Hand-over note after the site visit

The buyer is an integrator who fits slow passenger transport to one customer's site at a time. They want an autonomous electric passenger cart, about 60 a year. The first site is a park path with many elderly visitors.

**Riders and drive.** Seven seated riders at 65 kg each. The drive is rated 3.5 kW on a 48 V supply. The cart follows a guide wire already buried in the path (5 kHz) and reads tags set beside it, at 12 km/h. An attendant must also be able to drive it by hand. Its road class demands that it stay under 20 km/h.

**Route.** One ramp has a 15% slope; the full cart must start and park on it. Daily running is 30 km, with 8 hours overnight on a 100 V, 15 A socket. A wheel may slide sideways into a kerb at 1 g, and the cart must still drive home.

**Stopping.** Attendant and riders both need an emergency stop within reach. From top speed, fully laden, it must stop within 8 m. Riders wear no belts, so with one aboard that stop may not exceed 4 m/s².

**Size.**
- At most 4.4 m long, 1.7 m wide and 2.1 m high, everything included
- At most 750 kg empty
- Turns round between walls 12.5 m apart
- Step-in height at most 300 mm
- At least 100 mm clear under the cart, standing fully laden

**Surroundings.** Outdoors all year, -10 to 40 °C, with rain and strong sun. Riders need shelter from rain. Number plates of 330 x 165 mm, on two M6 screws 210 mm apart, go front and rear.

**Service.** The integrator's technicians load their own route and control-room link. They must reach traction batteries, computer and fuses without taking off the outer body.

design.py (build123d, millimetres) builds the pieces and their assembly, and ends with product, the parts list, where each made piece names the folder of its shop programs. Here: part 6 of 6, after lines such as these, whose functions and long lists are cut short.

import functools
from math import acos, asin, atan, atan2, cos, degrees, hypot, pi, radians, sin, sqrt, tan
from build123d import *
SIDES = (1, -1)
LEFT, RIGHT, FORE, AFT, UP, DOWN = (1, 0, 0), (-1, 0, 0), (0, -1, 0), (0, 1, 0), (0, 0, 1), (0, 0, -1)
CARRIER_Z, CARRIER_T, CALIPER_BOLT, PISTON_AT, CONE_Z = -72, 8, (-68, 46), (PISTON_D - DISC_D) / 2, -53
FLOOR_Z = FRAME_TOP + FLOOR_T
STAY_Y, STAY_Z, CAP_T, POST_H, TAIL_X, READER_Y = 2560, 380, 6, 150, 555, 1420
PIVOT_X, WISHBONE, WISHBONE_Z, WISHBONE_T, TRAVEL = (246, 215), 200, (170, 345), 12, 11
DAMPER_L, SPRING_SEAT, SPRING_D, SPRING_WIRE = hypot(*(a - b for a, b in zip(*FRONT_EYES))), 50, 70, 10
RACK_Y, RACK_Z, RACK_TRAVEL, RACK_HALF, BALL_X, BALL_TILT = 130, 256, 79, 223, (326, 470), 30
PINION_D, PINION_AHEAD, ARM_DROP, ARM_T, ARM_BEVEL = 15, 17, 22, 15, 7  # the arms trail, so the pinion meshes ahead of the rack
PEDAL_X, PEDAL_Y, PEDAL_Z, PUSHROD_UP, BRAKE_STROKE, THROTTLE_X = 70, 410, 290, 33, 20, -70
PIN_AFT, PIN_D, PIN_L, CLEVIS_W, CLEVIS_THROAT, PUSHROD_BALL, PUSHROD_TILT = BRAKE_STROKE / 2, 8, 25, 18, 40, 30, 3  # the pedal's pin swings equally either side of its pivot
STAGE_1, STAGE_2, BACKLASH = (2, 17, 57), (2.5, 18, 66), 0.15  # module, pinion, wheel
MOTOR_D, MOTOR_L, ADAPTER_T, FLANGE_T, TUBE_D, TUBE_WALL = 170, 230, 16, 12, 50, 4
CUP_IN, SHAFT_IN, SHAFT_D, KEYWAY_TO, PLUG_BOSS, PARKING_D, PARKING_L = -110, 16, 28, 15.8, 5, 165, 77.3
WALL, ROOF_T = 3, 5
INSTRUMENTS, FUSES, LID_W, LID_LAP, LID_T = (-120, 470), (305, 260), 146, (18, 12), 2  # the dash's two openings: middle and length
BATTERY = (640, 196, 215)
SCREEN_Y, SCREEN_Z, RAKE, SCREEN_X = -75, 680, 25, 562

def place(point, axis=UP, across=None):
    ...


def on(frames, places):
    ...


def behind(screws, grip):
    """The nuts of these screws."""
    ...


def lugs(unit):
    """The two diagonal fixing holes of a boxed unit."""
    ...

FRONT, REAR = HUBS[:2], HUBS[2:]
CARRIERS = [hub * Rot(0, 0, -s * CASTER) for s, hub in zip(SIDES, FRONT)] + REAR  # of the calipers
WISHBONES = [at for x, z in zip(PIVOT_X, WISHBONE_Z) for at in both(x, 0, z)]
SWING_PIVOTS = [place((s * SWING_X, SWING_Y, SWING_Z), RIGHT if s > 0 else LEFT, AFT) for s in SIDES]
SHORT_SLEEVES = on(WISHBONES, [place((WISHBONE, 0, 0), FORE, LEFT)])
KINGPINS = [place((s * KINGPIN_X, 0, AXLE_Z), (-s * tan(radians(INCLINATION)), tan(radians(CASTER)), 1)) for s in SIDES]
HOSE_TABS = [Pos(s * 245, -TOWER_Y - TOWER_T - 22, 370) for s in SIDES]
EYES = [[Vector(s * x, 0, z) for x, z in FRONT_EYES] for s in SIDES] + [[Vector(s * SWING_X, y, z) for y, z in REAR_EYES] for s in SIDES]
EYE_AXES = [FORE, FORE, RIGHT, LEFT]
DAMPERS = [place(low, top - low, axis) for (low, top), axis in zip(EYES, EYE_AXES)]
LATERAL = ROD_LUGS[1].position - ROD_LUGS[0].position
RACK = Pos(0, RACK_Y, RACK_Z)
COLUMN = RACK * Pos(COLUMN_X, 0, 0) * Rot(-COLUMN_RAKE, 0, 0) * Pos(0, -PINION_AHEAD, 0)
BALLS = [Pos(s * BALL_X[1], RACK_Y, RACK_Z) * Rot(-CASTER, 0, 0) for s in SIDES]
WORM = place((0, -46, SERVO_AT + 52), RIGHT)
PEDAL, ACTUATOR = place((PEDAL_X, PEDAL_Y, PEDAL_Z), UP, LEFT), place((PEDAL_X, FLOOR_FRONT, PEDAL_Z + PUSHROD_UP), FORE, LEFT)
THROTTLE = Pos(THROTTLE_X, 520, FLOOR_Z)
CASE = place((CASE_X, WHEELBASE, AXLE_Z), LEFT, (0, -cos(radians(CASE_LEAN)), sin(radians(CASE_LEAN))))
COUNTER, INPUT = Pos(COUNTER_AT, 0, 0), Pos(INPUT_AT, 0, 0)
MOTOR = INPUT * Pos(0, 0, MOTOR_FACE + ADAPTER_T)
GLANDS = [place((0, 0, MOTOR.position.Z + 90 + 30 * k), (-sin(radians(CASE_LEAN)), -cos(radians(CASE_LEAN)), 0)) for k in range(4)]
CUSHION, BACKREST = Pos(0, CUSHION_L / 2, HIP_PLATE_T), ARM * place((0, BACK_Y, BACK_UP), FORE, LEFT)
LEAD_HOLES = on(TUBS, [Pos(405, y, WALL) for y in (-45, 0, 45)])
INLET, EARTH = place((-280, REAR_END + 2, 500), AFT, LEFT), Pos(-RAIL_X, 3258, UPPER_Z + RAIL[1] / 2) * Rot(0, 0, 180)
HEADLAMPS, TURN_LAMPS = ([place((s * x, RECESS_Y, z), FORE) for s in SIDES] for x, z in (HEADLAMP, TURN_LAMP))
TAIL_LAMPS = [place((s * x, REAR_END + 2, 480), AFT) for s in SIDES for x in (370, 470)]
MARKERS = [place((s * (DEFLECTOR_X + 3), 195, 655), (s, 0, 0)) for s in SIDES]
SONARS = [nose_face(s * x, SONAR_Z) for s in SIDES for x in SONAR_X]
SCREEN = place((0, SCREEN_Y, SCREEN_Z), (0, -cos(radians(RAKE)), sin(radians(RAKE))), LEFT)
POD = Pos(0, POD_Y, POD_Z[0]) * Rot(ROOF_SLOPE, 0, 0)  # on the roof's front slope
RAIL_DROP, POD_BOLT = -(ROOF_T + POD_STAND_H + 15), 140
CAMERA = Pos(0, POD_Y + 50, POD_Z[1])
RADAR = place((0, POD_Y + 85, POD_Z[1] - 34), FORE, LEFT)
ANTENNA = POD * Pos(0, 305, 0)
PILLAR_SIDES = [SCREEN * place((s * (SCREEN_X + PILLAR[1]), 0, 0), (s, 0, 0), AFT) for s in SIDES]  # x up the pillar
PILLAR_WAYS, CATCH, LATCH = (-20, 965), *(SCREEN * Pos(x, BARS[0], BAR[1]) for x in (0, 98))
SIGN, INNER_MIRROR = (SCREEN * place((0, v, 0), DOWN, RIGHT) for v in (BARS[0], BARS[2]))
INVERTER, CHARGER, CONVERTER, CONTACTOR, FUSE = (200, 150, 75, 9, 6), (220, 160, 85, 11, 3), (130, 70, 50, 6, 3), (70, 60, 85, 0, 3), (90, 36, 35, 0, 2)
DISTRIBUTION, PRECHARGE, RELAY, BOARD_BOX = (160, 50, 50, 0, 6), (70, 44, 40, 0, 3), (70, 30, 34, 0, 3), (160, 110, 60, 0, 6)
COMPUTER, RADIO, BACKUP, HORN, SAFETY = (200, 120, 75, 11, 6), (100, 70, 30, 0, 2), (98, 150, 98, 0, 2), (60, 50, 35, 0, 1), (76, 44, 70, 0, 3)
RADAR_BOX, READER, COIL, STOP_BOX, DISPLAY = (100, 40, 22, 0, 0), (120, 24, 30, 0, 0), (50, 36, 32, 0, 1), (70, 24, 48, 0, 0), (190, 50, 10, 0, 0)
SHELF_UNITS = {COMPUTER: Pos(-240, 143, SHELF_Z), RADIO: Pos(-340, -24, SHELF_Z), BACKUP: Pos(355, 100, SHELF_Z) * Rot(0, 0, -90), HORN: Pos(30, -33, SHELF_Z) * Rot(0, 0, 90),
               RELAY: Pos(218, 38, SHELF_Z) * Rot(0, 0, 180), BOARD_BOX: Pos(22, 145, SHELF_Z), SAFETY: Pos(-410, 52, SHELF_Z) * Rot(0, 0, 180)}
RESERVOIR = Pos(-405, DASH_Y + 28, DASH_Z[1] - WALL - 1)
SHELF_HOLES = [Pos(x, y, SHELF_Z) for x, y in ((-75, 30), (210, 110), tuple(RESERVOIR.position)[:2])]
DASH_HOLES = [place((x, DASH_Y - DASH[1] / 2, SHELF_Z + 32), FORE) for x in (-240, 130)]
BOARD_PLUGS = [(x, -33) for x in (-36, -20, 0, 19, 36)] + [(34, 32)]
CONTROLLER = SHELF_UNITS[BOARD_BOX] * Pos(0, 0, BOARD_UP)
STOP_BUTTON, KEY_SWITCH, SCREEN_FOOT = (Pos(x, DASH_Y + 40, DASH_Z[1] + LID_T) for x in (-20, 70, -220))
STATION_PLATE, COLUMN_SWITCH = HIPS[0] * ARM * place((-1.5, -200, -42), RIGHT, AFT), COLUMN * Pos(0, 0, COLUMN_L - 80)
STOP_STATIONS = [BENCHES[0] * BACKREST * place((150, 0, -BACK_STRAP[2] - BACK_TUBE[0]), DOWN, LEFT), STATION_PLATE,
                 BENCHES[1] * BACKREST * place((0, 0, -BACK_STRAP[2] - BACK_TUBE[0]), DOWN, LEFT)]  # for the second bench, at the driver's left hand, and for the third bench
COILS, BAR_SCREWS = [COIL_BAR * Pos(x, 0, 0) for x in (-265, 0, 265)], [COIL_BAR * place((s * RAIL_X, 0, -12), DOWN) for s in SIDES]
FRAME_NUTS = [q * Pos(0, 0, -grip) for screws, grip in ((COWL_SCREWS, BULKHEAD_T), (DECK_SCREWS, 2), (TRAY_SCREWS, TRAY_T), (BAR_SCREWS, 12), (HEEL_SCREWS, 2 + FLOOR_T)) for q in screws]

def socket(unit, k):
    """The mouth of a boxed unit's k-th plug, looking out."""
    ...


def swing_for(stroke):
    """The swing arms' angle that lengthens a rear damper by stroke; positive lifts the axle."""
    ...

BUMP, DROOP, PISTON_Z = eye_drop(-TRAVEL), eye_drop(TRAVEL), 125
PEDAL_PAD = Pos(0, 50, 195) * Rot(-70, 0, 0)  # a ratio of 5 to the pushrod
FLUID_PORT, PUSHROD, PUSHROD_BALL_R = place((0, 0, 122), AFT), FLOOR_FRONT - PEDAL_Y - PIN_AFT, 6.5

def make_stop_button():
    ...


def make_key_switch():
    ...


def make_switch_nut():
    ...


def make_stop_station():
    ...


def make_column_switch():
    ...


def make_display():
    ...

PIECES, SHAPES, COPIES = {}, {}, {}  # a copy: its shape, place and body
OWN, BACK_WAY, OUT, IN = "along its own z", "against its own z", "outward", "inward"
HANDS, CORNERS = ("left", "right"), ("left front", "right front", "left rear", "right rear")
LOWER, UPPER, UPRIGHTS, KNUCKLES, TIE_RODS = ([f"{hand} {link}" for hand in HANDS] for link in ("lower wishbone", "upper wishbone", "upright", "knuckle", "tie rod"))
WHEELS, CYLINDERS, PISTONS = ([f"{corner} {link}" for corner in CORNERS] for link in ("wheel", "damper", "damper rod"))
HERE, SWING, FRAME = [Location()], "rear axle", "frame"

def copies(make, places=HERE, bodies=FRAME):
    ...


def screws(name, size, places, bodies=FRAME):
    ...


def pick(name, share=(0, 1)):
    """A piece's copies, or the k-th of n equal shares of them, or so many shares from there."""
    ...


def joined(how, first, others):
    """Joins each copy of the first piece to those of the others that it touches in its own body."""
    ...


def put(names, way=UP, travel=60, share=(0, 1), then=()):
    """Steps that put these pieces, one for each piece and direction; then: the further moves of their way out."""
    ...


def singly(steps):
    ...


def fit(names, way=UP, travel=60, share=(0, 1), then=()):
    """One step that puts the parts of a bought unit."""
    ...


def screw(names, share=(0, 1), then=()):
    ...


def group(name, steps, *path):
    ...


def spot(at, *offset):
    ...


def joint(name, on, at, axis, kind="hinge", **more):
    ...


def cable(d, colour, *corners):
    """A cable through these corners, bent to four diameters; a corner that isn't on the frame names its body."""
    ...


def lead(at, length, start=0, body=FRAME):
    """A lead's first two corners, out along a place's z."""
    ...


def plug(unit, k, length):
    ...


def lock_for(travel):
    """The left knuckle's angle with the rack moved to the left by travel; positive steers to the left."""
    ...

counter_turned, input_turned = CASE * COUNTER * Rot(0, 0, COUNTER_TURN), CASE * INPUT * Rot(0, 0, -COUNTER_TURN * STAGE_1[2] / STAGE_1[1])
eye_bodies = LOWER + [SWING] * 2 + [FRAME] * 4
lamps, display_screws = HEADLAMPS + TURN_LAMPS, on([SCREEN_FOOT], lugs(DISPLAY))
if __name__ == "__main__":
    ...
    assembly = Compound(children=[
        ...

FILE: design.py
        *copies(make_stop_button, [STOP_BUTTON]),  # Stop button
        *copies(make_key_switch, [KEY_SWITCH]),  # Key switch
        *copies(make_switch_nut, behind([STOP_BUTTON, KEY_SWITCH], LID_T)),  # Switch nut
        *copies(make_display, [SCREEN_FOOT]),  # Display
        *screws("Display screw", "ISO7380 M6x16", display_screws),  # Display screw
        *screws("Display nut", "ISO7040 M6", behind(display_screws, 3 + LID_T)),  # Display nut
        *copies(make_column_switch, [COLUMN_SWITCH]),  # Column switch
        *copies(make_stop_station, STOP_STATIONS),  # Stop station
        *screws("Station screw", "TAPPING 4.8x13", on(STOP_STATIONS, lugs(STOP_BOX))),  # Station screw
    ])

    joins = [pair for how, first, others in (
        # Screws in tapped holes go in with threadlocker; gear case, axle flanges, motor adapter, their screws and the roof's holes with liquid sealant: no joins
        # MAG fillet welds; those of the crush sleeves and arm eyes are dressed flush
        ("weld", "Main rail", "Kick rail, Cross member, Pivot beam, Front post, Tower plate, Rack plate, Rod lug"),
        ("weld", "Kick rail", "Upper rail, Panel stay"),
        ("weld", "Upper rail", "Seat beam, Damper beam, Pillar beam, Tail beam, Tail post, Earth stud"),
        ("weld", "Cross member", "Side tube"),
        ("weld", "Pivot beam", "Side tube, Swing hanger"),
        ("weld", "Beam cap", "Panel stay, Pillar beam"),
        ("weld", "Deck stand", "Pillar beam"),
        ("weld", "Short crush sleeve", "Cross member, Roof rail"),
        ("weld", "Long crush sleeve", "Cowl beam, Pillar beam"),
        ("weld", "Arm eye", "Swing arm"),
        ("weld", "Cowl cap", "Cowl beam"),
        ("weld", "Tower plate", "Cowl beam, Tower top, Column shelf, Hose tab"),
        ("weld", "Fork ear", "Tower top, Damper beam, Lower wishbone, Swing arm"),
        ("weld", "Pedal cheek", "Pedal base, Pedal wall"),
        ("weld", "Long sleeve", "Lower wishbone, Upper wishbone"),
        ("weld", "Short sleeve", "Lower wishbone, Upper wishbone"),
        ("weld", "Upright", "Kingpin sleeve"),
        ("weld", "Knuckle", "Steering arm, Front caliper bracket"),  # at 250 C of preheat, then stress relieved at 550 C
        ("weld", "Left axle tube", "Axle flange, Bearing cup, Axle saddle"),
        ("weld", "Right axle tube", "Axle flange, Bearing cup, Axle saddle, Rod lug"),
        ("weld", "Bearing cup", "Rear caliper bracket"),
        ("weld", "Pedal lever", "Pedal hub, Pedal plate"),
        ("weld", "Seat leg", "Foot bar, Seat tube"),
        ("weld", "Hip plate", "Seat tube, Back stay, Hip rail"),
        ("weld", "Rear hip plate", "Seat beam, Damper beam, Back stay, Hip rail"),
        ("weld", "Stay cap", "Back stay, Hip rail, Grab rail, Rear grab rail"),
        ("weld", "Station plate", "Hip rail"),
        ("weld", "Bar plate", "Back bar, Rear back bar, Grab rail, Rear grab rail"),
        ("weld", "Back strap", "Back bar, Rear back bar"),
        ("weld", "Front pillar", "Pillar foot, Lower screen bar, Screen bar, Lower side rebate, Upper side rebate, Roof rail"),
        ("weld", "Cross rebate", "Lower screen bar, Screen bar"),
        ("weld", "Knee gusset", "Front pillar, Roof rail"),
        ("weld", "Roof rail", "Roof bow, End bow"),
        ("weld", "Roof stand", "Roof bow"),
        ("weld", "Pod stand", "End bow"),
        ("weld", "Rear pillar", "Post foot, Post head"),
        ("press", "Pivot bush", "Long sleeve, Short sleeve, Kingpin sleeve"),
        ("press", "Arm bush", "Arm eye"),
        ("press", "Front hub", "Hub bearing outer, Hub seal, Grease cap"),
        ("press", "Wheel stud", "Front hub, Rear hub"),
        ("press", "Counter wheel", "Countershaft"),
        ("press", "Gear bearing inner", "Input shaft, Countershaft"),
        ("press", "Carrier bearing inner", "Differential carrier"),
        ("press", "Input seal", "Motor adapter"),
        ("press", "Axle seal", "Axle flange"),
        ("press", "Case dowel", "Right case"),
        ("clamp", "Column coupling", "Pinion, Column shaft"),
        ("press", "Hub pin", "Left half shaft, Right half shaft"),
        ("clamp", "Column switch", "Steering servo"),
        ("press", "Beam plug", "Front post, Tail beam"),
        ("press", "Swing arm plug", "Swing arm"),
        ("press", "Side tube plug", "Side tube"),
        ("press", "Roof tube plug", "Roof bow, Roof rail"),
        ("press", "Tee nut", "Back board, Rear back board"),  # held by its prongs
        ("crimp", "Rivet nut", "Bumper"),
        ("crimp", "Flush nut", "Main rail, Pivot beam, Upper rail, Cowl beam, Tail beam, Deck stand"),
        ("crimp", "Hatch nut", "Rear deck"),
        ("crimp", "Dash nut", "Dash"),
        ("glue", "Ultrasonic sensor", "Nose"),  # a bonded clip holds each
        ("glue", "Floor mat", "Floor"),
        ("glue", "Pedal rubber", "Pedal plate"),
        ("glue", "Nose", "Left bezel, Right bezel"),
        ("glue", "Rear arch trim", "Rear guard, Left rear panel, Right rear panel"),
        ("glue", "Seat board", "Seat foam, Seat border, Seat peg"),
        ("glue", "Rear seat board", "Rear seat foam, Rear seat border, Seat peg"),
        ("glue", "Back board", "Back foam, Back cover"),
        ("glue", "Rear back board", "Rear back foam, Rear back cover"),
        ("sew", "Seat top", "Seat border"),
        ("sew", "Rear seat top", "Rear seat border"),
        ("rests", "Seat board", "Hip plate"),  # on four pegs; it lifts off over the battery
        ("rests", "Rear seat board", "Rear hip plate"),
        ("glue", "Cross seal", "Cross rebate, Lower pane, Upper pane"),  # both panes are fixed: clamps, clips, catch and latch keep them on their rebates
        ("glue", "Screen header", "Screen bar"),
        ("glue", "Lower side seal", "Lower side rebate, Lower pane"),
        ("glue", "Upper side seal", "Upper side rebate, Upper pane"),
        ("glue", "Deflector seal", "Front pillar, Deflector"),
        ("glue", "Deflector", "Deflector binding, Deflector skirt"),
        ("glue", "Front arch trim", "Deflector skirt"),
        ("glue", "Radar window", "Pod cover"),
        ("glue", "Camera window", "Pod hood"),
        ("glue", "Side camera", "Left camera housing, Right camera housing"),
        ("tie", "Curtain strap", "Roof rail, End bow, Side curtain, Rear curtain"),  # closed by hook and loop; they only keep the curtains rolled
    ) for pair in joined(how, first, others)]

    joints, loops, turn = [], [], pi * PINION_D / 360
    for k, s in enumerate(SIDES):
        fore, lock = (0, -s, 0), sorted(s * lock_for(t * RACK_TRAVEL) for t in SIDES)
        joints += [joint(LOWER[k], FRAME, spot(WISHBONES[k]), fore, range=[-TRAVEL, TRAVEL]),
                   joint(UPPER[k], FRAME, spot(WISHBONES[k + 2]), fore, range=[-TRAVEL, TRAVEL]),
                   joint(UPRIGHTS[k], LOWER[k], spot(SHORT_SLEEVES[k]), fore, range=[-TRAVEL, TRAVEL]),
                   joint(KNUCKLES[k], UPRIGHTS[k], spot(KINGPINS[k]), Plane(KINGPINS[k]).z_dir, range=lock),
                   joint(WHEELS[k], KNUCKLES[k], spot(FRONT[k]), LEFT),
                   joint(TIE_RODS[k], "rack", (s * BALL_X[0], RACK_Y, RACK_Z), (s, 0, 0), "ball", range=[-BALL_TILT, BALL_TILT]),
                   joint(WHEELS[k + 2], SWING, spot(REAR[k]), LEFT)]
        loops += [{"between": [UPPER[k], UPRIGHTS[k]], "at": spot(SHORT_SLEEVES[k + 2]), "axis": list(fore)},
                  {"between": [TIE_RODS[k], KNUCKLES[k]], "at": spot(BALLS[k]), "axis": list(Plane(BALLS[k]).z_dir), "type": "ball"}]
    for k, ((low, top), axis) in enumerate(zip(EYES, EYE_AXES)):
        joints += [joint(PISTONS[k], FRAME, top, axis, range=[-4, 4]), joint(CYLINDERS[k], PISTONS[k], low, (low - top).normalized(), "slide", range=[BUMP, DROOP])]
        loops += [{"between": [CYLINDERS[k], eye_bodies[k]], "at": list(low), "axis": list(axis)}]
    joints = [joint("rack", FRAME, spot(RACK), LEFT, "slide", range=[-RACK_TRAVEL, RACK_TRAVEL]),
              joint("steering", FRAME, spot(COLUMN), Plane(COLUMN).z_dir, range=[-RACK_TRAVEL / turn, RACK_TRAVEL / turn]),
              joint(SWING, FRAME, spot(SWING_PIVOTS[0]), LEFT, range=[swing_for(DROOP), swing_for(BUMP)]),
              joint("differential", SWING, spot(CASE), LEFT),
              joint("countershaft", SWING, spot(counter_turned), LEFT),
              joint("rotor", SWING, spot(input_turned), LEFT),
              joint("brake", FRAME, spot(ACTUATOR), FORE, "slide", range=[0, BRAKE_STROKE]),
              joint("brake pedal", FRAME, spot(PEDAL), LEFT, range=[0, 2 * degrees(atan2(PIN_AFT, PUSHROD_UP))]),
              joint("pushrod", "brake", spot(ACTUATOR, 0, 0, PUSHROD_BALL), FORE, "ball", range=[-PUSHROD_TILT, PUSHROD_TILT]),
              joint("accelerator", FRAME, spot(THROTTLE, 0, 0, 18), LEFT, range=[0, 15], holds_by=["Accelerator treadle-1", "Accelerator base-1"])] + joints  # its own spring returns the treadle
    loops += [{"between": ["pushrod", "brake pedal"], "at": spot(ACTUATOR, 0, 0, PUSHROD), "axis": list(LEFT)}]

    column, screen, ahead, under_roof = tuple(Plane(COLUMN).z_dir), Plane(SCREEN), Plane(BACKREST).z_dir, [(AFT, 100), (DOWN, 300), (OUT, 600)]
    back_bar_steps = lambda bar, k: [*put(bar), *put("Bar plate", OUT, 20, (k, 3)), *put("Back strap", tuple(ahead), 20, (k, 3))]
    order = [  # The frame
        *put("Main rail, Cross member, Pivot beam, Front post, Tower plate, Rack plate"), *put("Side tube", OUT), *put("Kick rail, Upper rail", AFT), *put("Panel stay", OUT), *put("Tail post, Swing hanger", DOWN), *put("Rod lug-1", RIGHT),
        *put("Seat beam, Damper beam, Pillar beam, Tail beam, Deck stand"), *put("Beam cap", OUT), *put("Tower top", UP, 120), *put("Cowl beam", FORE), *put("Cowl cap", OUT),
        *put("Column shelf", AFT), *put("Hose tab", FORE), *put("Fork ear", DOWN, 40, (1, 2)), *put("Short crush sleeve", share=(0, 7, 5)), *put("Long crush sleeve, Earth stud"), *put("Rear hip plate"), *put("Back stay, Stay cap, Hip rail", share=(2, 3)), *put("Rear grab rail"),
        *group("back bar 3", back_bar_steps("Rear back bar", 2), (0, -60, 0)),
        *put("Flush nut, Hose grommet", OWN, 20), *put("Side tube plug, Beam plug", OWN, 25),
    ]
    bearings = lambda name, first, count: [step for k, way in enumerate((LEFT, RIGHT)) for step in fit(f"{name} bearing inner, {name} bearing outer", way, 80, (first + k, count))]
    gear_set = [  # Each bearing is pressed on by its inner ring; the three shafts then slide into the case together
        *group("differential", [*fit("Differential carrier, Side gear"), *put("Ring gear", LEFT, 100), *screw("Ring gear screw"), *bearings("Carrier", 0, 2)], (150, 0, 0)),
        *group("countershaft", [*put("Countershaft"), *put("Wheel key", tuple(Plane(counter_turned).x_dir), 10), *put("Counter wheel", LEFT), *bearings("Gear", 0, 4)], tuple(Plane(CASE).x_dir * 70)),
        *group("input shaft", [*put("Input shaft"), *bearings("Gear", 2, 4)], tuple(Plane(CASE).x_dir * 40)),
    ]
    axle = [
        *put("Right case, Case dowel", LEFT), *screw("Drain plug, Breather"), *group("gear set", gear_set, (150, 0, 0)), *put("Left case", LEFT, 130), *screw("Case screw"),
        *group("adapter", put("Motor adapter, Input seal", LEFT, 20), (70, 0, 0)), *screw("Adapter screw"),
        *put("Motor key", tuple(Plane(input_turned).x_dir), 10), *fit("Motor stator, Motor rotor", LEFT), *screw("Motor screw"), *fit("Parking brake, Parking disc", LEFT), *screw("Parking brake screw"),
    ]
    for k, s in enumerate(SIDES):
        half, hand, out, back = (k, 2), HANDS[k].capitalize(), (s, 0, 0), (-s, 0, 0)
        wishbone_steps = lambda name, n: [*put(name, share=half), *put("Long sleeve", IN, 30, (n, 4)), *put("Short sleeve", OUT, 30, (n, 4))]
        bush_steps = lambda *shares: [step for n in shares for step in put("Pivot bush", OWN, 20, (n, 10))]
        spacer_steps = lambda n: [*put("Long spacer", OWN, 170, (n, 4)), *put("Short spacer", OWN, 50, (n, 10))]
        hub_bearing = lambda n, way: fit("Hub bearing outer, Hub bearing inner", way, 30, (n, 4))
        disc_steps = lambda n: [*put("Wheel stud", back, 80, (n, 4)), *put("Brake disc", back, 30, (n, 4)), *screw("Disc screw", (n, 4))]
        order += [  # A front corner
            *group(UPPER[k], wishbone_steps("Upper wishbone", k + 2) + bush_steps(k + 2, k + 6) + spacer_steps(k + 2), (s * 200, 0, 0)),
            *fit("Damper body, Damper rod, Road spring, Bump stop", BACK_WAY, 330, half),
            *group(LOWER[k], wishbone_steps("Lower wishbone", k) + put("Fork ear", share=(k, 8)) + bush_steps(k, k + 4) + spacer_steps(k), (0, 0, -100)),
            *(step for n in (k, k + 2) for step in put("Pivot shim", UP, 40, (n, 14)) + screw("Long pivot bolt, Wishbone nut", (n, 4))),
            *(step for n in (k, k + 4) for step in screw("Eye bolt, Eye nut", (n, 8))),
            *group(UPRIGHTS[k], put("Upright, Kingpin sleeve", OUT, 30, half) + bush_steps(k + 8), (s * 80, 0, 0)),
            *(step for n, way in ((k, DOWN), (k + 2, (-s * 0.2, 0, 1))) for step in put("Pivot shim", way, 40, (n + 4, 14)) + screw("Short pivot bolt, Pivot nut", (n, 10))),
            *group(KNUCKLES[k], put("Knuckle", OUT, 40, half) + put("Steering arm", tuple(Plane(BALLS[k]).y_dir), 40, half) + put("Front caliper bracket", FORE, 40, half),
                   tuple(Vector(AFT).cross(Plane(KINGPINS[k]).z_dir) * s * 80)), *screw("Kingpin, Kingpin nut", half),
            *group(WHEELS[k], [*put("Front hub", share=half), *hub_bearing(2 * k + 1, back), *put("Hub seal", back, 20, half), *put("Bearing spacer", out, 70, half), *hub_bearing(2 * k, out), *disc_steps(k)], (s * 100, 0, 0)),
            *screw("Axle nut", half), *put("Grease cap", out, 30, half), *put("Caliper", tuple(-Plane(CARRIERS[k]).x_dir), 70, (k, 4)), *screw("Caliper screw", (k, 4)),
        ]
        axle += [
            *group(f"{HANDS[k]} axle tube", [*put(f"{hand} axle tube"), *(step for n in (1, 0) for step in put("Axle saddle", out, 130, (2 * k + n, 4))), *put("Bearing cup, Rear caliper bracket", out, 20, half),
                                             *put("Axle flange, Axle seal", back, 20, half), *put("Rod lug-2", FORE) * k], (s * 40, 0, 0)),
            *singly(screw("Flange screw", half)),
            *group(f"{HANDS[k]} half shaft", [*put(f"{hand} half shaft"), *put("Hub pin", out, 15, half), *put("Shaft collar", out, 120, half), *fit("Axle bearing inner, Axle bearing outer", out, 110, half)], (s * 700, 0, 0)),
            *put("Bearing retainer", out, 100, half), *screw("Retainer screw", half), *put("Hub spacer", out, 100, half), *put("Hub key", AFT, 10, (2 * k, 4)), *put("Hub key", FORE, 10, (2 * k + 1, 4)),
            *group(WHEELS[k + 2], put("Rear hub", share=half) + disc_steps(k + 2), (s * 100, 0, 0)),
            *put("Hub washer, Tab washer", out, 20, half), *screw("Hub screw", half), *put("Caliper", FORE, 70, (k + 2, 4)), *screw("Caliper screw", (k + 2, 4)),
            *group(f"{HANDS[k]} swing arm", [*put("Swing arm", share=half), *put("Arm eye", out, 50, half), *put("Fork ear", share=(k + 2, 8)), *put("Arm bush, Swing arm plug", OWN, 25, half),
                                             *put("Short spacer", OWN, 50, (k + 4, 10)), *put("Short spacer", OWN, 50, (k + 3, 5))], (0, 0, -70)),
            *put("Pivot shim", DOWN, 40, (k + 5, 7)), *screw("Short pivot bolt, Pivot nut", (k + 3, 5)),
        ]
    rod_end = lambda k: [*fit("Rod end, Rod ball", share=(k, 2)), *put("Rod end nut", tuple(LATERAL * SIDES[k]), 30, (k, 2))]
    order += [  # Rear axle, steering, floor and pedals
        *(step for k in (0, 1) for step in fit("Rear damper body, Rear damper rod, Rear road spring, Rear bump stop", BACK_WAY, 60, (k, 2))), *group(SWING, axle, (0, 0, -400)),
        *put("Pivot shim", DOWN, 40, (4, 7)), *screw("Short pivot bolt, Pivot nut", (2, 5)), *(step for n in (2, 3, 6, 7) for step in screw("Eye bolt, Eye nut", (n, 8))),
        *group("lateral rod", put("Lateral rod") + [step for k in (0, 1) for step in group(f"rod end {k + 1}", rod_end(k), tuple(LATERAL.normalized() * -30 * SIDES[k]))], (0, 0, -100)), *screw("Rod end screw"),
        *fit("Rack housing, Rack, Pinion, Tie rod, Ball stud, Bellows", tuple(Plane(BALLS[0]).z_dir), 30, then=[(AFT, 150), (UP, 400)]), *screw("Rack screw, Ball stud nut"),
        *put("Column coupling", column), *screw("Pinch screw-1"), *put("Servo bracket", UP, 30, then=[(AFT, 120), (UP, 300)]), *screw("Tower screw, Tower nut"),
        *fit("Steering servo, Column shaft", column, 120), *singly(screw("Servo screw")), *screw("Pinch screw-2"),
        *put("Floor, Floor grommet"), *put("Front guard", OUT, 200), *screw("Guard screw"),
        *group("cowl", [*put("Bulkhead, Shelf grommet"), *group("pedal box", put("Pedal base, Pedal cheek") + put("Pedal wall", FORE), (0, 100, 0)),
                        *fit("Brake actuator, Brake piston, Pushrod", FORE, 130), *screw("Actuator screw")], tuple(520 * v for v in column)),
        *put("Column steady", column, 450), *screw("Bulkhead screw, Cowl screw, Steady screw, Pedal box bolt, Pedal box nut"),
        *group("brake pedal", [*put("Pedal lever"), *put("Pedal hub", LEFT), *put("Pedal plate, Pedal rubber", tuple(Plane(PEDAL_PAD).z_dir))], (0, 50, 0), (0, 60, 60)),
        *screw("Pedal pivot, Pedal pivot nut, Pushrod pin"), *put("Pushrod washer", OWN, 20), {"put": ["Split pin-1"], "in_place": "opened"},
        *fit("Accelerator base, Accelerator treadle"), *screw("Accelerator screw"), *put("Heel panel", FORE), *screw("Heel panel screw"), *put("Floor mat", UP, 200),
        *(step for k, s in enumerate(SIDES) for step in group(f"{HANDS[k]} sill", put("Sill, Sill cap", UP, 110, (k, 2)) + screw("Sill cap screw", (k, 2)), (s * 60, 0, 0))), *screw("Sill screw", then=[(OUT, 200)]),
        # Electrics and benches
        *group("tray", put("Equipment tray, Tray grommet, Inverter, Charger, Converter, Contactor, Main fuse, Distribution box, Precharge unit") + screw("Unit screw"), (0, 0, 200)), *screw("Tray screw"), *put("Earth terminal"), *screw("Earth nut"),
        *put("Computer, Radio, Backup battery, Horn, Steering relay, Safety relay, Board case, Guide board"), *screw("Shelf screw, Board screw"), *put("Board case lid"), *screw("Lid screw"),
        *group("coil bar", put("Coil bar, Guide coil") + screw("Coil screw"), (0, 0, -60)), *put("Large washer", OWN, 20, (0, 4)), *screw("Coil bar screw"), *put("Tag reader", DOWN), *screw("Reader screw"),
        *put("Pedestal, Limiter", UP, 320),
        *(step for k in (0, 1) for step in group(f"bench {k + 1}", [*put("Foot bar, Seat leg, Seat tube, Hip plate", share=(k, 2)), *put("Back stay, Stay cap, Hip rail", share=(k, 3)),
                                                                    *put("Grab rail", share=(k, 2)), *group(f"back bar {k + 1}", back_bar_steps(f"Back bar-{k + 1}", k), (0, -60, 0)), *put("Station plate", OWN, 30) * (1 - k)], (0, 0, 320))),
        *singly([step for k in range(4) for step in screw("Seat bolt", (k, 4), [(FORE if k % 2 else AFT, 120), (IN, 120), (UP, 700)])]), *screw("Seat nut"), *put("Battery", UP, 320), *put("Battery washer", DOWN, 20), *screw("Battery screw"),
    ]
    for k, (rear, share) in enumerate((("", (0, 2)), ("", (1, 2)), ("Rear ", (0, 1)))):
        named = lambda *names: ", ".join((rear + name).capitalize() for name in names)
        order += [*group(f"cushion {k + 1}", [*put(named("seat board", "seat foam", "seat border", "seat top"), UP, 140, share), *put("Seat peg", DOWN, 30, (k, 3))], (0, 0, 30), (0, -100, 0), (0, 0, 100)),
                  *group(f"backrest {k + 1}", [*put(named("back board"), share=share), *put("Tee nut", OWN, 20, (k, 3)), *put(named("back foam", "back cover"), tuple(ahead), 100, share)], tuple(ahead * 60))]
    order += [  # Body and canopy
        *put("Backrest screw", OWN, 80), *put("Stop station", OWN), *screw("Station screw"), *put("Dash stand"),
        *group("reservoir", [*put("Reservoir stand"), *screw("Brake reservoir"), *put("Reservoir nut", OWN, 120)], (0, 0, 100)), *screw("Stand screw"),  # its hose is fitted while the shelf is open
        *group("dash", put("Dash, Dash nut"), (0, 0, 200)), *screw("Dash screw"),
        *group("instrument panel", [*put("Instrument panel, Stop button, Key switch, Display"), *screw("Switch nut, Display screw, Display nut")], (0, 0, 60)), *put("Fuse lid"), *screw("Dash lid screw"),
        *put("Column switch", column, 140), *put("Steering wheel", column), *screw("Steering wheel nut"),
        *group("rear deck", put("Rear deck, Hatch nut") + screw("Tail lamp, Tail lamp nut"), (0, 20, 0), (0, 0, 72), (0, 500, 0)),
        *screw("Deck screw, Charging inlet, Inlet screw"), *put("Deck hatch", UP, 20, then=[(AFT, 500)]), *screw("Hatch screw"),
        *(step for k, s in enumerate(SIDES) for step in group(f"{HANDS[k]} rear pillar", put("Post foot, Rear pillar, Post head", share=(k, 2)), (s * 200, 0, 0))), *screw("Pillar bolt", (1, 2)), *screw("Pillar nut", (1, 2), [(AFT, 60), (OUT, 300)]),
        *(step for k, s in enumerate(SIDES) for step in group(f"{HANDS[k]} rear panel", [*put(f"{HANDS[k].capitalize()} rear panel"), *put("Rear guard, Rear arch trim", (s, 0, 0), 170, (k, 2))], (s * 200, 0, 0))), *screw("Fairing screw", (1, 2)),

        *group("canopy", [*put("Pillar foot, Front pillar"), *put("Lower screen bar, Screen bar, Cross rebate, Lower side rebate, Upper side rebate", tuple(screen.z_dir)),
                          *put("Roof rail", AFT), *put("Knee gusset", IN, 30), *put("Short crush sleeve", share=(5, 7, 2)), *put("Roof bow, End bow, Roof stand, Pod stand"),
                          *put("Roof tube plug, Harness grommet, Camera grommet, Sign, Inside mirror", OWN, 30), *screw("Sign screw")], (0, 0, 100)),
        *screw("Pillar bolt, Pillar nut", (0, 2)), *screw("Head bolt, Head nut"), *put("Skirt bracket", OUT, 200), *screw("Skirt bracket screw", then=[(OUT, 200)]),
        *(step for k, s in enumerate(SIDES) for step in group(f"{HANDS[k]} deflector", [*put("Deflector", share=(k, 2)), *put("Deflector seal", tuple(screen.z_dir), 20, (k, 2)),
                                                                                       *put("Deflector binding, Deflector skirt, Front arch trim", OUT, 20, (k, 2)), *screw("Side marker, Marker nut", (k, 2))], (s * 100, 0, 0))),
        *screw("Skirt screw"), *screw("Skirt nut", then=[(AFT, 200), (OUT, 300)]), *group("nose", [*put("Nose"), *put("Left bezel, Right bezel", FORE, 120), *screw("Headlamp, Turn lamp, Front lamp nut, Ultrasonic sensor")], (0, -500, 0)), *screw("Fairing screw", (0, 2)),
        *(step for k, way in enumerate((FORE, AFT)) for step in group(f"bumper {k + 1}", put("Bumper", share=(k, 2)) + screw("Rivet nut", (k, 3)) + screw("Rivet nut", (k + 4, 6)), tuple(60 * v for v in way))),
        *put("Bumper screw", OWN, 80), *put("Plate plinth, Number plate", OWN), *screw("Plate screw"),
        *(step for k in range(4) for step in fit("Wheel, Tyre", OUT, 130, (k, 4))), *screw("Wheel nut"),
        *(step for k, name in enumerate(("Lower", "Upper")) for step in group(f"{name.lower()} window", [*put(f"{name} pane"), *put("Cross seal", tuple(-screen.y_dir), 20, (2 * k, 4)),
                                                                                                        *put("Cross seal", tuple(screen.y_dir), 20, (2 * k + 1, 4)), *put(f"{name} side seal", OUT, 20)], tuple(screen.z_dir * 60))),
        *put("Screen clamp, Screen clip, Screen catch, Screen latch, Left camera housing, Right camera housing, Side camera", OWN, 30), *put("Left mirror, Right mirror", OUT), *screw("Clamp screw, Fitting screw"),
        *put("Screen header", OWN, 30), *(step for k in (0, 1) for step in fit("Side curtain, Curtain hem", OUT, 60, (k, 2))), *put("Valance", OUT), *put("Rear curtain, Rear batten", AFT), *screw("Hem screw"),
        *({"put": [copy], "in_place": "tied"} for copy in pick("Curtain strap")),
        *group("roof", put("Roof") + screw("Antenna, Antenna nut"), (0, 0, 300)), *put("Pod bracket", tuple(Plane(POD).z_dir)), *screw("Roof screw, Pod screw"),
        *put("Large washer", OWN, 15, (1, 4, 3), under_roof), *screw("Roof nut", (0, 4, 3), under_roof), *screw("Roof nut", (3, 4), [(OUT, 60), *under_roof]),
        *put("Radar", OWN, 30), *screw("Radar screw"),
        *group("pod cover", put("Pod cover") + put("Radar window", FORE), (0, -300, 0)), *put("Stereo camera"), *screw("Camera screw"), *put("Pod hood", UP, 140), *screw("Hood screw"), *put("Camera window", FORE),
    ]

    # 100 V, 15 A: charging inlet to charger; the earth wire has its own stud on the frame. While the plug is in, the charger locks the inverter.
    # 51 V, 250 A: two modules in series, main fuse in its service disconnect, the distribution box's plus bar, contactor, inverter; three 25 mm2 phases to the motor.
    # The inverter reads the encoder and lifts the parking brake with 24 V. Its minus terminal is the battery's, and a 16 mm2 lead joins it to the distribution box's minus bar.
    # 51 V branches, fused at the plus bar: charger 30 A and converter 20 A, each by a two-core lead with its minus; precharge 2 A, through relay and resistor to the contactor's output.
    # The guide board closes the contactor only when the inverter reports 90 per cent of the battery's voltage, and doesn't start if the mirror contact shows it welded.
    # 13.5 V, 50 A: converter, backup battery and its fuse box; from there steering relay and servo, brake actuator, guide board, computer, horn, sign and each front lamp, by two-core leads.
    # The rear lamps have a four-core lead for each side: tail, stop, turn and return. The key works the fuse box's ignition relay and the converter's enable: off, nothing draws current.
    # Stop chain, stop category 1: the stop button and the three stop stations lie in series in both channels of the safety relay, which the guide board's fuse feeds.
    # Its instant contacts go by wire to the inverter's torque-off input, the guide board and the brake actuator's stop input. Opened, traction is dead and the actuator ramps to 550 N on all four discs:
    # Its delayed contact feeds the coils of contactor, precharge relay and steering relay, and the inverter's enable. It opens 3 s later, at standstill, or just before it when laden down the ramp:
    # the servo's clutch lets the steering wheel go and the parking brake falls in; lamps, brake actuator and computer stay on.
    # The column switch works indicators, lamps and horn by wire at the fuse box, and gives the guide board the direction and manual or automatic. The brake actuator reads the fluid's level.
    # CAN joins guide board, inverter, battery, servo, brake actuator, fuse box, tag reader and computer.
    # The guide board reads coils and accelerator; the computer feeds and reads cameras, radar, ultrasonic sensors and antenna.
    pole = lambda k, n, z, aside=0: [(x, q.position.Y + aside, h) for q in [LEAD_HOLES[3 * k + n]] for x, h in ((BATTERY[0] / 2 + 16, FLOOR_Z + WALL + 150), (q.position.X, FLOOR_Z + WALL + 150), (q.position.X, z))]
    rise = lambda x, z=500: [(x, 2385, 196), (x, 2480, z)]
    jacks = [SHELF_UNITS[BOARD_BOX] * socket(BOARD_BOX, k) for k in range(len(BOARD_PLUGS))]
    jack = lambda k, length: lead(jacks[k], length)
    station = lambda k, s: lead(STOP_STATIONS[k] * place((s * 35, 0, 25), (s, 0, 0)), 30)
    stalks = [*lead(COLUMN_SWITCH * place((-36, 0, 0), DOWN), 40), spot(COLUMN, -26, 0, 560), spot(COLUMN, -26, 0, 420), (112, 305, 585), (112, 245, 600), (112, 230, 700)]
    hatch = lambda n: [(SHELF_HOLES[0].position.X + 8 * (n % 3 - 1), SHELF_HOLES[0].position.Y + 8 * (n // 3 - 0.5), z) for z in (660, 445 - 8 * n)]
    trunk = lambda n: [*hatch(n), (-110 - 8 * n, 270, 445 - 8 * n), (-110 - 8 * n, 270, 196)]
    wicket = lambda k, n: [(DASH_HOLES[k].position.X + 7 * (n % 4 - 1.5), y, DASH_HOLES[k].position.Z + 7 * (n // 4 - 1)) for y in (50, -25)]
    pillar = lambda s, u, v0, v1: [spot(SCREEN, s * (SCREEN_X + 20 + u), v, n) for v, n in ((v0, -58), (v0, 0), (v1, 0))]
    gland = lambda k, length: lead(CASE * INPUT * GLANDS[k], length, MOTOR_D / 2 + 14, SWING)
    stud = lambda at, length=25: lead(at * Rot(180, 0, 0), length, 18)
    switch = lambda at: lead(at * Rot(180, 0, 0), 25, 47)
    fused = lambda length: plug(BACKUP, 1, length)
    sonar = lambda k, length=25: lead(SONARS[k] * Rot(180, 0, 0), length, 22)
    servo_plug, brake_plug = (lead(at, 35) for at in (COLUMN * WORM * Pos(0, 0, 185), ACTUATOR * place((-135, 0, 50), RIGHT)))
    cables = [
        cable(11, "orange", *pole(0, 2, 180), *pole(1, 0, 180)[::-1]),
        cable(11, "black", *pole(0, 0, 180), (245, 965, 180), (245, 2370, 180), (245, 2480, 500), (245, 2860, 500), (245, 2965, 445), (90, 2965, 445), (50, 2925, 500), (50, 2925, 578), *plug(INVERTER, 4, 53)[::-1]),
        cable(11, "orange", *pole(1, 2, 180), (265, 1875, 180), (265, 2370, 180), (265, 2480, 490), (265, 2940, 490), (398, 2990, 490), *plug(FUSE, 0, 48)[::-1]),
        cable(11, "orange", *plug(FUSE, 1, 68), *plug(DISTRIBUTION, 0, 38)[::-1]),
        cable(11, "orange", *plug(DISTRIBUTION, 4, 30), *plug(CONTACTOR, 2, 30)[::-1]),
        cable(11, "orange", *plug(CONTACTOR, 0, 128), *plug(INVERTER, 5, 38)[::-1]),
        cable(8, "black", *plug(INVERTER, 4, 30), (20, 2948, 630), (125, 3000, 630), *plug(DISTRIBUTION, 5, 28)[::-1]),
        *(cable(11, "orange", *gland(k, 55 + 25 * k), (plug(INVERTER, 2 - k, 0)[0][0], 2928, 450 + 14 * k), *plug(INVERTER, 2 - k, 50)[::-1]) for k in range(3)),
        cable(6, "grey", *gland(3, 135), (-43, 2935, 500), *plug(INVERTER, 3, 43)[::-1]),
        cable(4, "grey", *lead(CASE * MOTOR * Pos(0, 0, MOTOR_L + 45) * Rot(0, -90, 0), 40, PARKING_D / 2, SWING), (230, 3010, 430), (-35, 2940, 500), *plug(INVERTER, 3, 38)[::-1]),
        cable(9, "orange", *plug(CHARGER, 1, 30), (-250, 2938, 642), (177, 3005, 642), *plug(DISTRIBUTION, 3, 33)[::-1]),
        cable(4, "grey", *plug(CHARGER, 0, 50), (-250, 2918, 610), (-43, 2918, 610), *plug(INVERTER, 3, 25)[::-1]),
        cable(9, "black", *lead(INLET * Rot(180, 0, 0), 52, 35), (-280, 3260, 610), (-192, 3200, 610), (-192, 2935, 598), *plug(CHARGER, 2, 33)[::-1]),
        cable(3, "green", *lead(INLET * Pos(8, 0, 0) * Rot(180, 0, 0), 54, 35), *lead(EARTH * place((0, 0, 4), LEFT), 55, 21.5)[::-1]),
        cable(7, "orange", *plug(DISTRIBUTION, 1, 28), (229, 3000, 625), (402, 3043, 625), *plug(CONVERTER, 2, 28)[::-1]),
        cable(4, "orange", *plug(DISTRIBUTION, 2, 40), *plug(PRECHARGE, 2, 15)[::-1]),
        cable(4, "orange", *plug(PRECHARGE, 0, 46), (172, 3040, 604), (120, 3030, 604), *plug(CONTACTOR, 0, 38)[::-1]),
        cable(4, "yellow", *plug(PRECHARGE, 1, 32), (186, 3030, 594), (150, 3024, 594), *plug(CONTACTOR, 1, 44)[::-1]),
        cable(4, "yellow", *plug(CONTACTOR, 1, 45), (64, 3023, 606), (64, 2958, 606), (-43, 2958, 606), *plug(INVERTER, 3, 20)[::-1]),
        cable(10, "red", *plug(CONVERTER, 0, 38), (350, 3033, 465), (290, 2900, 465), (290, 2480, 465), (290, 2385, 200), (290, 290, 200), (290, 290, 400), (290, 160, 545), (212, 113, 545), *plug(BACKUP, 0, 56)[::-1]),
        cable(4, "grey", *plug(CONVERTER, 1, 20), (358, 3040, 573), (358, 3040, 450), (302, 2900, 450), (302, 2480, 450), (302, 2385, 200), (302, 285, 200), (302, 285, 400), (298, 155, 552), (217, 103, 552), (217, 103, 718), *switch(KEY_SWITCH)[::-1]),
        cable(4, "grey", *switch(KEY_SWITCH), (240, 150, 718), *fused(28)[::-1]),
        *(cable(3, "grey", spot(CONTROLLER, *at, 9), spot(CONTROLLER, *at, 42), spot(Pos(0, 0, 22) * way, 0, 0, -70), *lead(way, -55, -12 - WALL)[::-1]) for at, way in zip(BOARD_PLUGS, jacks)),
        cable(5, "red", *fused(90), (120, 45, 680), (-10, 45, 680), *jack(0, 30)[::-1]),
        cable(5, "red", *fused(60), (150, 70, 700), (-175, 50, 700), *plug(COMPUTER, 5, 21)[::-1]),
        cable(8, "red", *fused(30), *plug(RELAY, 2, 25)[::-1]),
        cable(4, "yellow", *plug(RELAY, 1, 14), (190, 79, 670), (61, 60, 690), *jack(4, 18)[::-1]),
        cable(8, "red", *plug(RELAY, 0, 34), (244, 99, 695), (150, 70, 700), (-60, 40, 720), *hatch(4), (-40, 120, 413), *servo_plug[::-1]),
        cable(6, "red", *fused(75), (140, 45, 675), (-60, 30, 705), *hatch(5), (-100, 200, 380), *brake_plug[::-1]),
        cable(4, "grey", *jack(1, 24), (-120, 50, 670), *plug(COMPUTER, 4, 20)[::-1]),
        cable(4, "grey", *fused(85), (125, 52, 690), (10, 52, 690), *jack(1, 26)[::-1]),
        cable(4, "black", *plug(HORN, 0, 40), (140, -40, 638), *wicket(1, 3)[::-1], *fused(70)[::-1]),
        cable(6, "grey", *jack(1, 34), (-40, 40, 700), (-83, 26, 700), *trunk(0), *rise(-110), (-110, 2860, 515), (-43, 2915, 515), *plug(INVERTER, 3, 63)[::-1]),
        cable(6, "yellow", *jack(4, 40), (30, 38, 690), (-75, 26, 690), *trunk(1), *rise(-140), (-140, 2880, 520), (-140, 3035, 520), (118, 3035, 520), *plug(CONTACTOR, 1, 33)[::-1]),
        cable(4, "grey", *jack(1, 42), (-35, 30, 690), (-67, 26, 690), *trunk(2), (-126, 1260, 196), (-40, 1285, 191), (-40, READER_Y - 90, 191)),
        cable(4, "grey", *pole(0, 1, 200, 4), (440, 1100, 200), (440, 1740, 200), *pole(1, 1, 200)[::-1]),
        cable(4, "grey", *pole(0, 1, 200, -4), (310, 940, 200), (310, 280, 200), (310, 280, 400), (300, 150, 560), (203, 101, 560), (203, 101, 706), (5, 58, 706), *jack(1, 20)[::-1]),
        cable(4, "grey", *servo_plug, (-50, 130, 440), (-83, 34, 440), (-83, 34, 695), (-30, 48, 695), *jack(1, 30)[::-1]),
        cable(4, "grey", *brake_plug, *servo_plug[::-1]),
        cable(3, "grey", *lead(RESERVOIR * place((10, 0, -94), DOWN), 130), (-300, 200, 520), (-200, 250, 380), *brake_plug[::-1]),
        cable(4, "grey", spot(THROTTLE, 0, -110, 2), (THROTTLE_X, 385, FLOOR_Z + 2), (THROTTLE_X, 345, 290), (THROTTLE_X, 345, 425), (THROTTLE_X, 232, 605), (THROTTLE_X, 215, 700), (9, 62, 700), *jack(2, 16)[::-1]),
        cable(5, "grey", *stalks, (87, 56, 700), *jack(5, 22)[::-1]),
        cable(6, "black", *stalks, (170, 140, 700), *fused(40)[::-1]),
        cable(5, "yellow", *jack(3, 20), (35, 58, 728), (-330, 60, 728), (-384, 106, 728), *plug(SAFETY, 0, 20)[::-1]),
        cable(4, "yellow", *plug(SAFETY, 1, 18), (-410, 104, 738), (-330, 120, 738), (-200, 130, 718), *switch(STOP_BUTTON)[::-1]),
        cable(4, "yellow", *plug(SAFETY, 2, 18), (-436, 104, 748), (-400, 70, 748), (-75, 50, 748), (-75, 38, 715), *hatch(4), (-90, 200, 395), *brake_plug[::-1]),
        cable(4, "yellow", *switch(STOP_BUTTON), (205, 120, 716), (205, 120, 570), (320, 160, 570), (320, 290, 400), (320, 290, 200), (320, 900, 200), (412, 1010, 200), (412, 1010, 300), (440, 1010, 470), (440, 1180, 490), (440, 1180, 544),
              (440, 1250, 544), (526, 1270, 600), *station(1, 1)[::-1]),
        cable(4, "yellow", *station(1, 1), (520, 1300, 820), (505, 1385, 880), *station(0, 1)[::-1]),
        cable(4, "yellow", *switch(STOP_BUTTON), (213, 121, 716), (213, 121, 577), (328, 160, 577), (328, 290, 400), (328, 290, 206), (328, 1720, 206), (412, 1830, 206), (412, 1830, 300), (440, 1830, 470), (440, 2000, 490), (440, 2000, 544),
              (440, 2070, 544), (526, 2090, 600), (520, 2120, 820), (505, 2205, 880), *station(2, 1)[::-1]),
        *(cable(4, "grey", *lead(at * socket(COIL, 0), 25), (at.position.X, -270, 400), (100 + 8 * k, -170, 590), (100 + 8 * k, -130, 632), *wicket(1, k)[::-1], (60, 46, 660), *jack(2, 30)[::-1]) for k, at in enumerate(COILS)),
        *(cable(4, "black", *stud(HEADLAMPS[k], 40), (s * 250, -165, 610), (135 + s * 12, -130, 636), *wicket(1, 6 - 2 * k)[::-1], *fused(115)[::-1]) for k, s in enumerate(SIDES)),
        *(cable(4, "black", *stud(TURN_LAMPS[k], 30), (s * 260, -172, 620), (135 + s * 20, -130, 644), *wicket(1, 7 - 2 * k)[::-1], *fused(120)[::-1]) for k, s in enumerate(SIDES)),
        *(cable(4, "black", *stud(MARKERS[k], 18), (s * 555, -10, 655), (s * 200, -30, 675), *wicket(1, 10 - 2 * k)[::-1], *fused(110)[::-1]) for k, s in enumerate(SIDES)),
        cable(4, "black", *lead(SIGN * place((-130, 37, 12), FORE), 18), *wicket(1, 9)[::-1], *fused(125)[::-1]),
        *(cable(6, "black", *fused(80), (120, 62, 722), (-83, 45, 722), *trunk(3), *rise(-155 + 7 * k), (-155 + 7 * k, 3260, 500), (-155 + 7 * k, 3285, 430), (s * 370, 3280, 430), *stud(TAIL_LAMPS[2 * k], 49)[::-1]) for k, s in enumerate(SIDES)),
        *(cable(6, "black", *stud(TAIL_LAMPS[k]), *stud(TAIL_LAMPS[k + 1])[::-1]) for k in (0, 2)),
        *(cable(4, "grey", *sonar(a), *sonar(b)[::-1]) for a, b in ((1, 0), (0, 2), (2, 3))),
        cable(4, "grey", *sonar(2, 45), (-230, -170, 590), (-230, -130, 632), *wicket(0, 2)[::-1], *plug(COMPUTER, 3, 14)[::-1]),
        cable(4, "grey", *plug(RADIO, 1, 18), (-262, -89, 635), *wicket(0, 0)[::-1], *plug(COMPUTER, 2, 14)[::-1]),
        cable(4, "grey", *lead(SCREEN_FOOT * Rot(180, 0, 0), 45), (-305, 50, 745), *plug(COMPUTER, 0, 21)[::-1]),
        *(cable(3, "grey", *plug(COMPUTER, 1, 14), *wicket(0, 11 - 3 * k), (s * 400, -20, 668), *pillar(s, 5, PILLAR_WAYS[0], 430), *(spot(PILLAR_SIDES[k], 447, y, z) for y, z in ((0, -14), (0, 39), (s * 12, 39)))) for k, s in enumerate(SIDES)),
        cable(8, "grey", *plug(COMPUTER, 2, 30), (-240, -35, 648), (-330, -30, 660), (-500, -25, 645), *pillar(-1, -3, *PILLAR_WAYS), spot(SCREEN, -SCREEN_X - 17, PILLAR_WAYS[1], -52), (-480, 420, 1545), (-300, 520, 1600),
              *(spot(POD, 0, POD_BOLT + 45, z) for z in (-110, 12)), *(spot(CAMERA, 0, y, z) for y, z in ((75, -12), (75, 40), (20, 40)))),
        cable(4, "grey", *lead(RADAR * place((0, -20, 11), FORE), 4), *(spot(POD, x, y, z) for x, y, z in ((140, 75, 14), (140, 150, 14))), spot(CAMERA, 60, 75, -12), *(spot(CAMERA, 5, y, z) for y, z in ((75, -12), (75, 25), (20, 25)))),
        cable(4, "grey", *lead(ANTENNA * Rot(180, 0, 0), 30, 16), spot(POD, 6, POD_BOLT + 45, -46), spot(POD, 6, POD_BOLT + 45, 12), *(spot(CAMERA, -5, y, z) for y, z in ((78, -12), (78, 52), (20, 52)))),
        cable(3, "grey", *lead(INNER_MIRROR * Pos(0, -10, 24), 25), (-6, 520, 1590), *(spot(POD, -6, POD_BOLT + 45, z) for z in (-90, 12)), *(spot(CAMERA, -5, y, z) for y, z in ((72, -12), (72, 15), (20, 15)))),
        # Each front hose arches from its tab over the upright and comes down beside the kingpin, so that steering only twists it
        cable(10, "black", *lead(RESERVOIR * Rot(180, 0, 0), 125, 110), (-300, 185, 500), (-200, 208, 400), *lead(ACTUATOR * FLUID_PORT, 46, 30)[::-1]),
        *(cable(5, "black", *lead(ACTUATOR * place((s * 6, 0, 160)), 40), (s * 100, 60, 320), (s * 100, -107, 320), *(spot(HOSE_TABS[k], 0, 0, z) for z in (-50, 70)), (s * 385, -84, 440, UPRIGHTS[k]), (s * 460, -74, 325, KNUCKLES[k]),
                *lead(CARRIERS[k] * place((PISTON_AT, 0, CARRIER_Z - 26), DOWN), 24, body=KNUCKLES[k])[::-1]) for k, s in enumerate(SIDES)),
        *(cable(5, "black", *lead(ACTUATOR * place((s * 6, -16, 140), FORE), 72), (s * 222, 190, 232), (s * 222, 260, 200), (s * 222, 2385, 200), (s * 340, 2405, 250), (s * 350, 2520, 240, SWING), (s * 350, 2852, 254, SWING),
                lead(REAR[k] * place((PISTON_AT, 0, CARRIER_Z - 26), DOWN), 0, body=SWING)[0]) for k, s in enumerate(SIDES)),
    ]

    product = {
        "name": "Autonomous electric passenger cart", "yearly": 60, "pieces": PIECES, "joins": joins, "joints": joints, "loops": loops, "order": order, "cables": cables,
        "bodies": {body: [copy for copy in COPIES if COPIES[copy][2] == body] for body in [FRAME] + [j["name"] for j in joints]},
        "couples": [{"follows": "countershaft", "drive": "differential", "ratio": -STAGE_2[2] / STAGE_2[1], "between": ["Countershaft-1", "Ring gear-1"]},
                    {"follows": "rotor", "drive": "countershaft", "ratio": -STAGE_1[2] / STAGE_1[1], "between": ["Input shaft-1", "Counter wheel-1"]},
                    *({"follows": WHEELS[k + 2], "drive": "differential", "ratio": 1, "between": [f"Side gear-{k + 1}", "Differential carrier-1"], "unit": True} for k in (0, 1)),  # straight ahead; in a bend the wheels differ
                    {"follows": "rack", "drive": "steering", "ratio": -turn, "between": ["Rack-1", "Pinion-1"], "unit": True}],
        "springs": [{"copy": (pick("Road spring") + pick("Rear road spring"))[k], "from": [CYLINDERS[k], spot(at, 0, 0, SPRING_SEAT)], "to": [PISTONS[k], spot(at, 0, 0, DAMPER_L - SPRING_SEAT)]} for k, at in enumerate(DAMPERS)],
        "bends": [[f"Bellows-{k}", other] for k in (1, 2) for other in ("Rack-1", f"Tie rod-{k}")] + [[f"{stop}-{k}", f"{body}-{k}"] for k in (1, 2) for stop, body in (("Bump stop", "Damper body"), ("Rear bump stop", "Rear damper body"))],
        "drives": [{"joint": "differential", "by": ["Motor stator-1", "Motor rotor-1"], "rated": 165, "peak": 520, "speed": 1170, "brake": True},
                   {"joint": "steering", "by": ["Steering servo-1", "Column shaft-1"], "rated": 25, "peak": 45, "speed": 360},
                   {"joint": "brake", "by": ["Brake actuator-1", "Brake piston-1"], "rated": 800, "peak": 1100, "speed": 40}],
        "rolls": {"along": list(FORE), "wheels": [[body, f"Tyre-{k + 1}"] for k, body in enumerate(WHEELS)], "driven_by": WHEELS[2]},
        "carries": [{"on": [board], "newtons": 640 * riders} for board, riders in (("Seat board-1", 2), ("Seat board-2", 2), ("Rear seat board-1", 3))],
        # Caster and inclination press the inner wheel of a bend down, and its wishbone gives way
        "show": [{"move": {"differential": rolled, "steering": 480 * lock, "brake": brake, **{LOWER[k]: 2.5 * (lock == s) for k, s in enumerate(SIDES)}}, "seconds": 1.4}
                 for rolled, lock, brake in ((360, 0, 0), (540, 1, 0), (630, 0, 0), (720, -1, 0), (800, 0, BRAKE_STROKE))],
        "spec": {"grams": 600000, "volts": 48, "watts": 3500, "size": [3955, None, None]},  # the mass is an estimate, 550 to 650 kg
    }
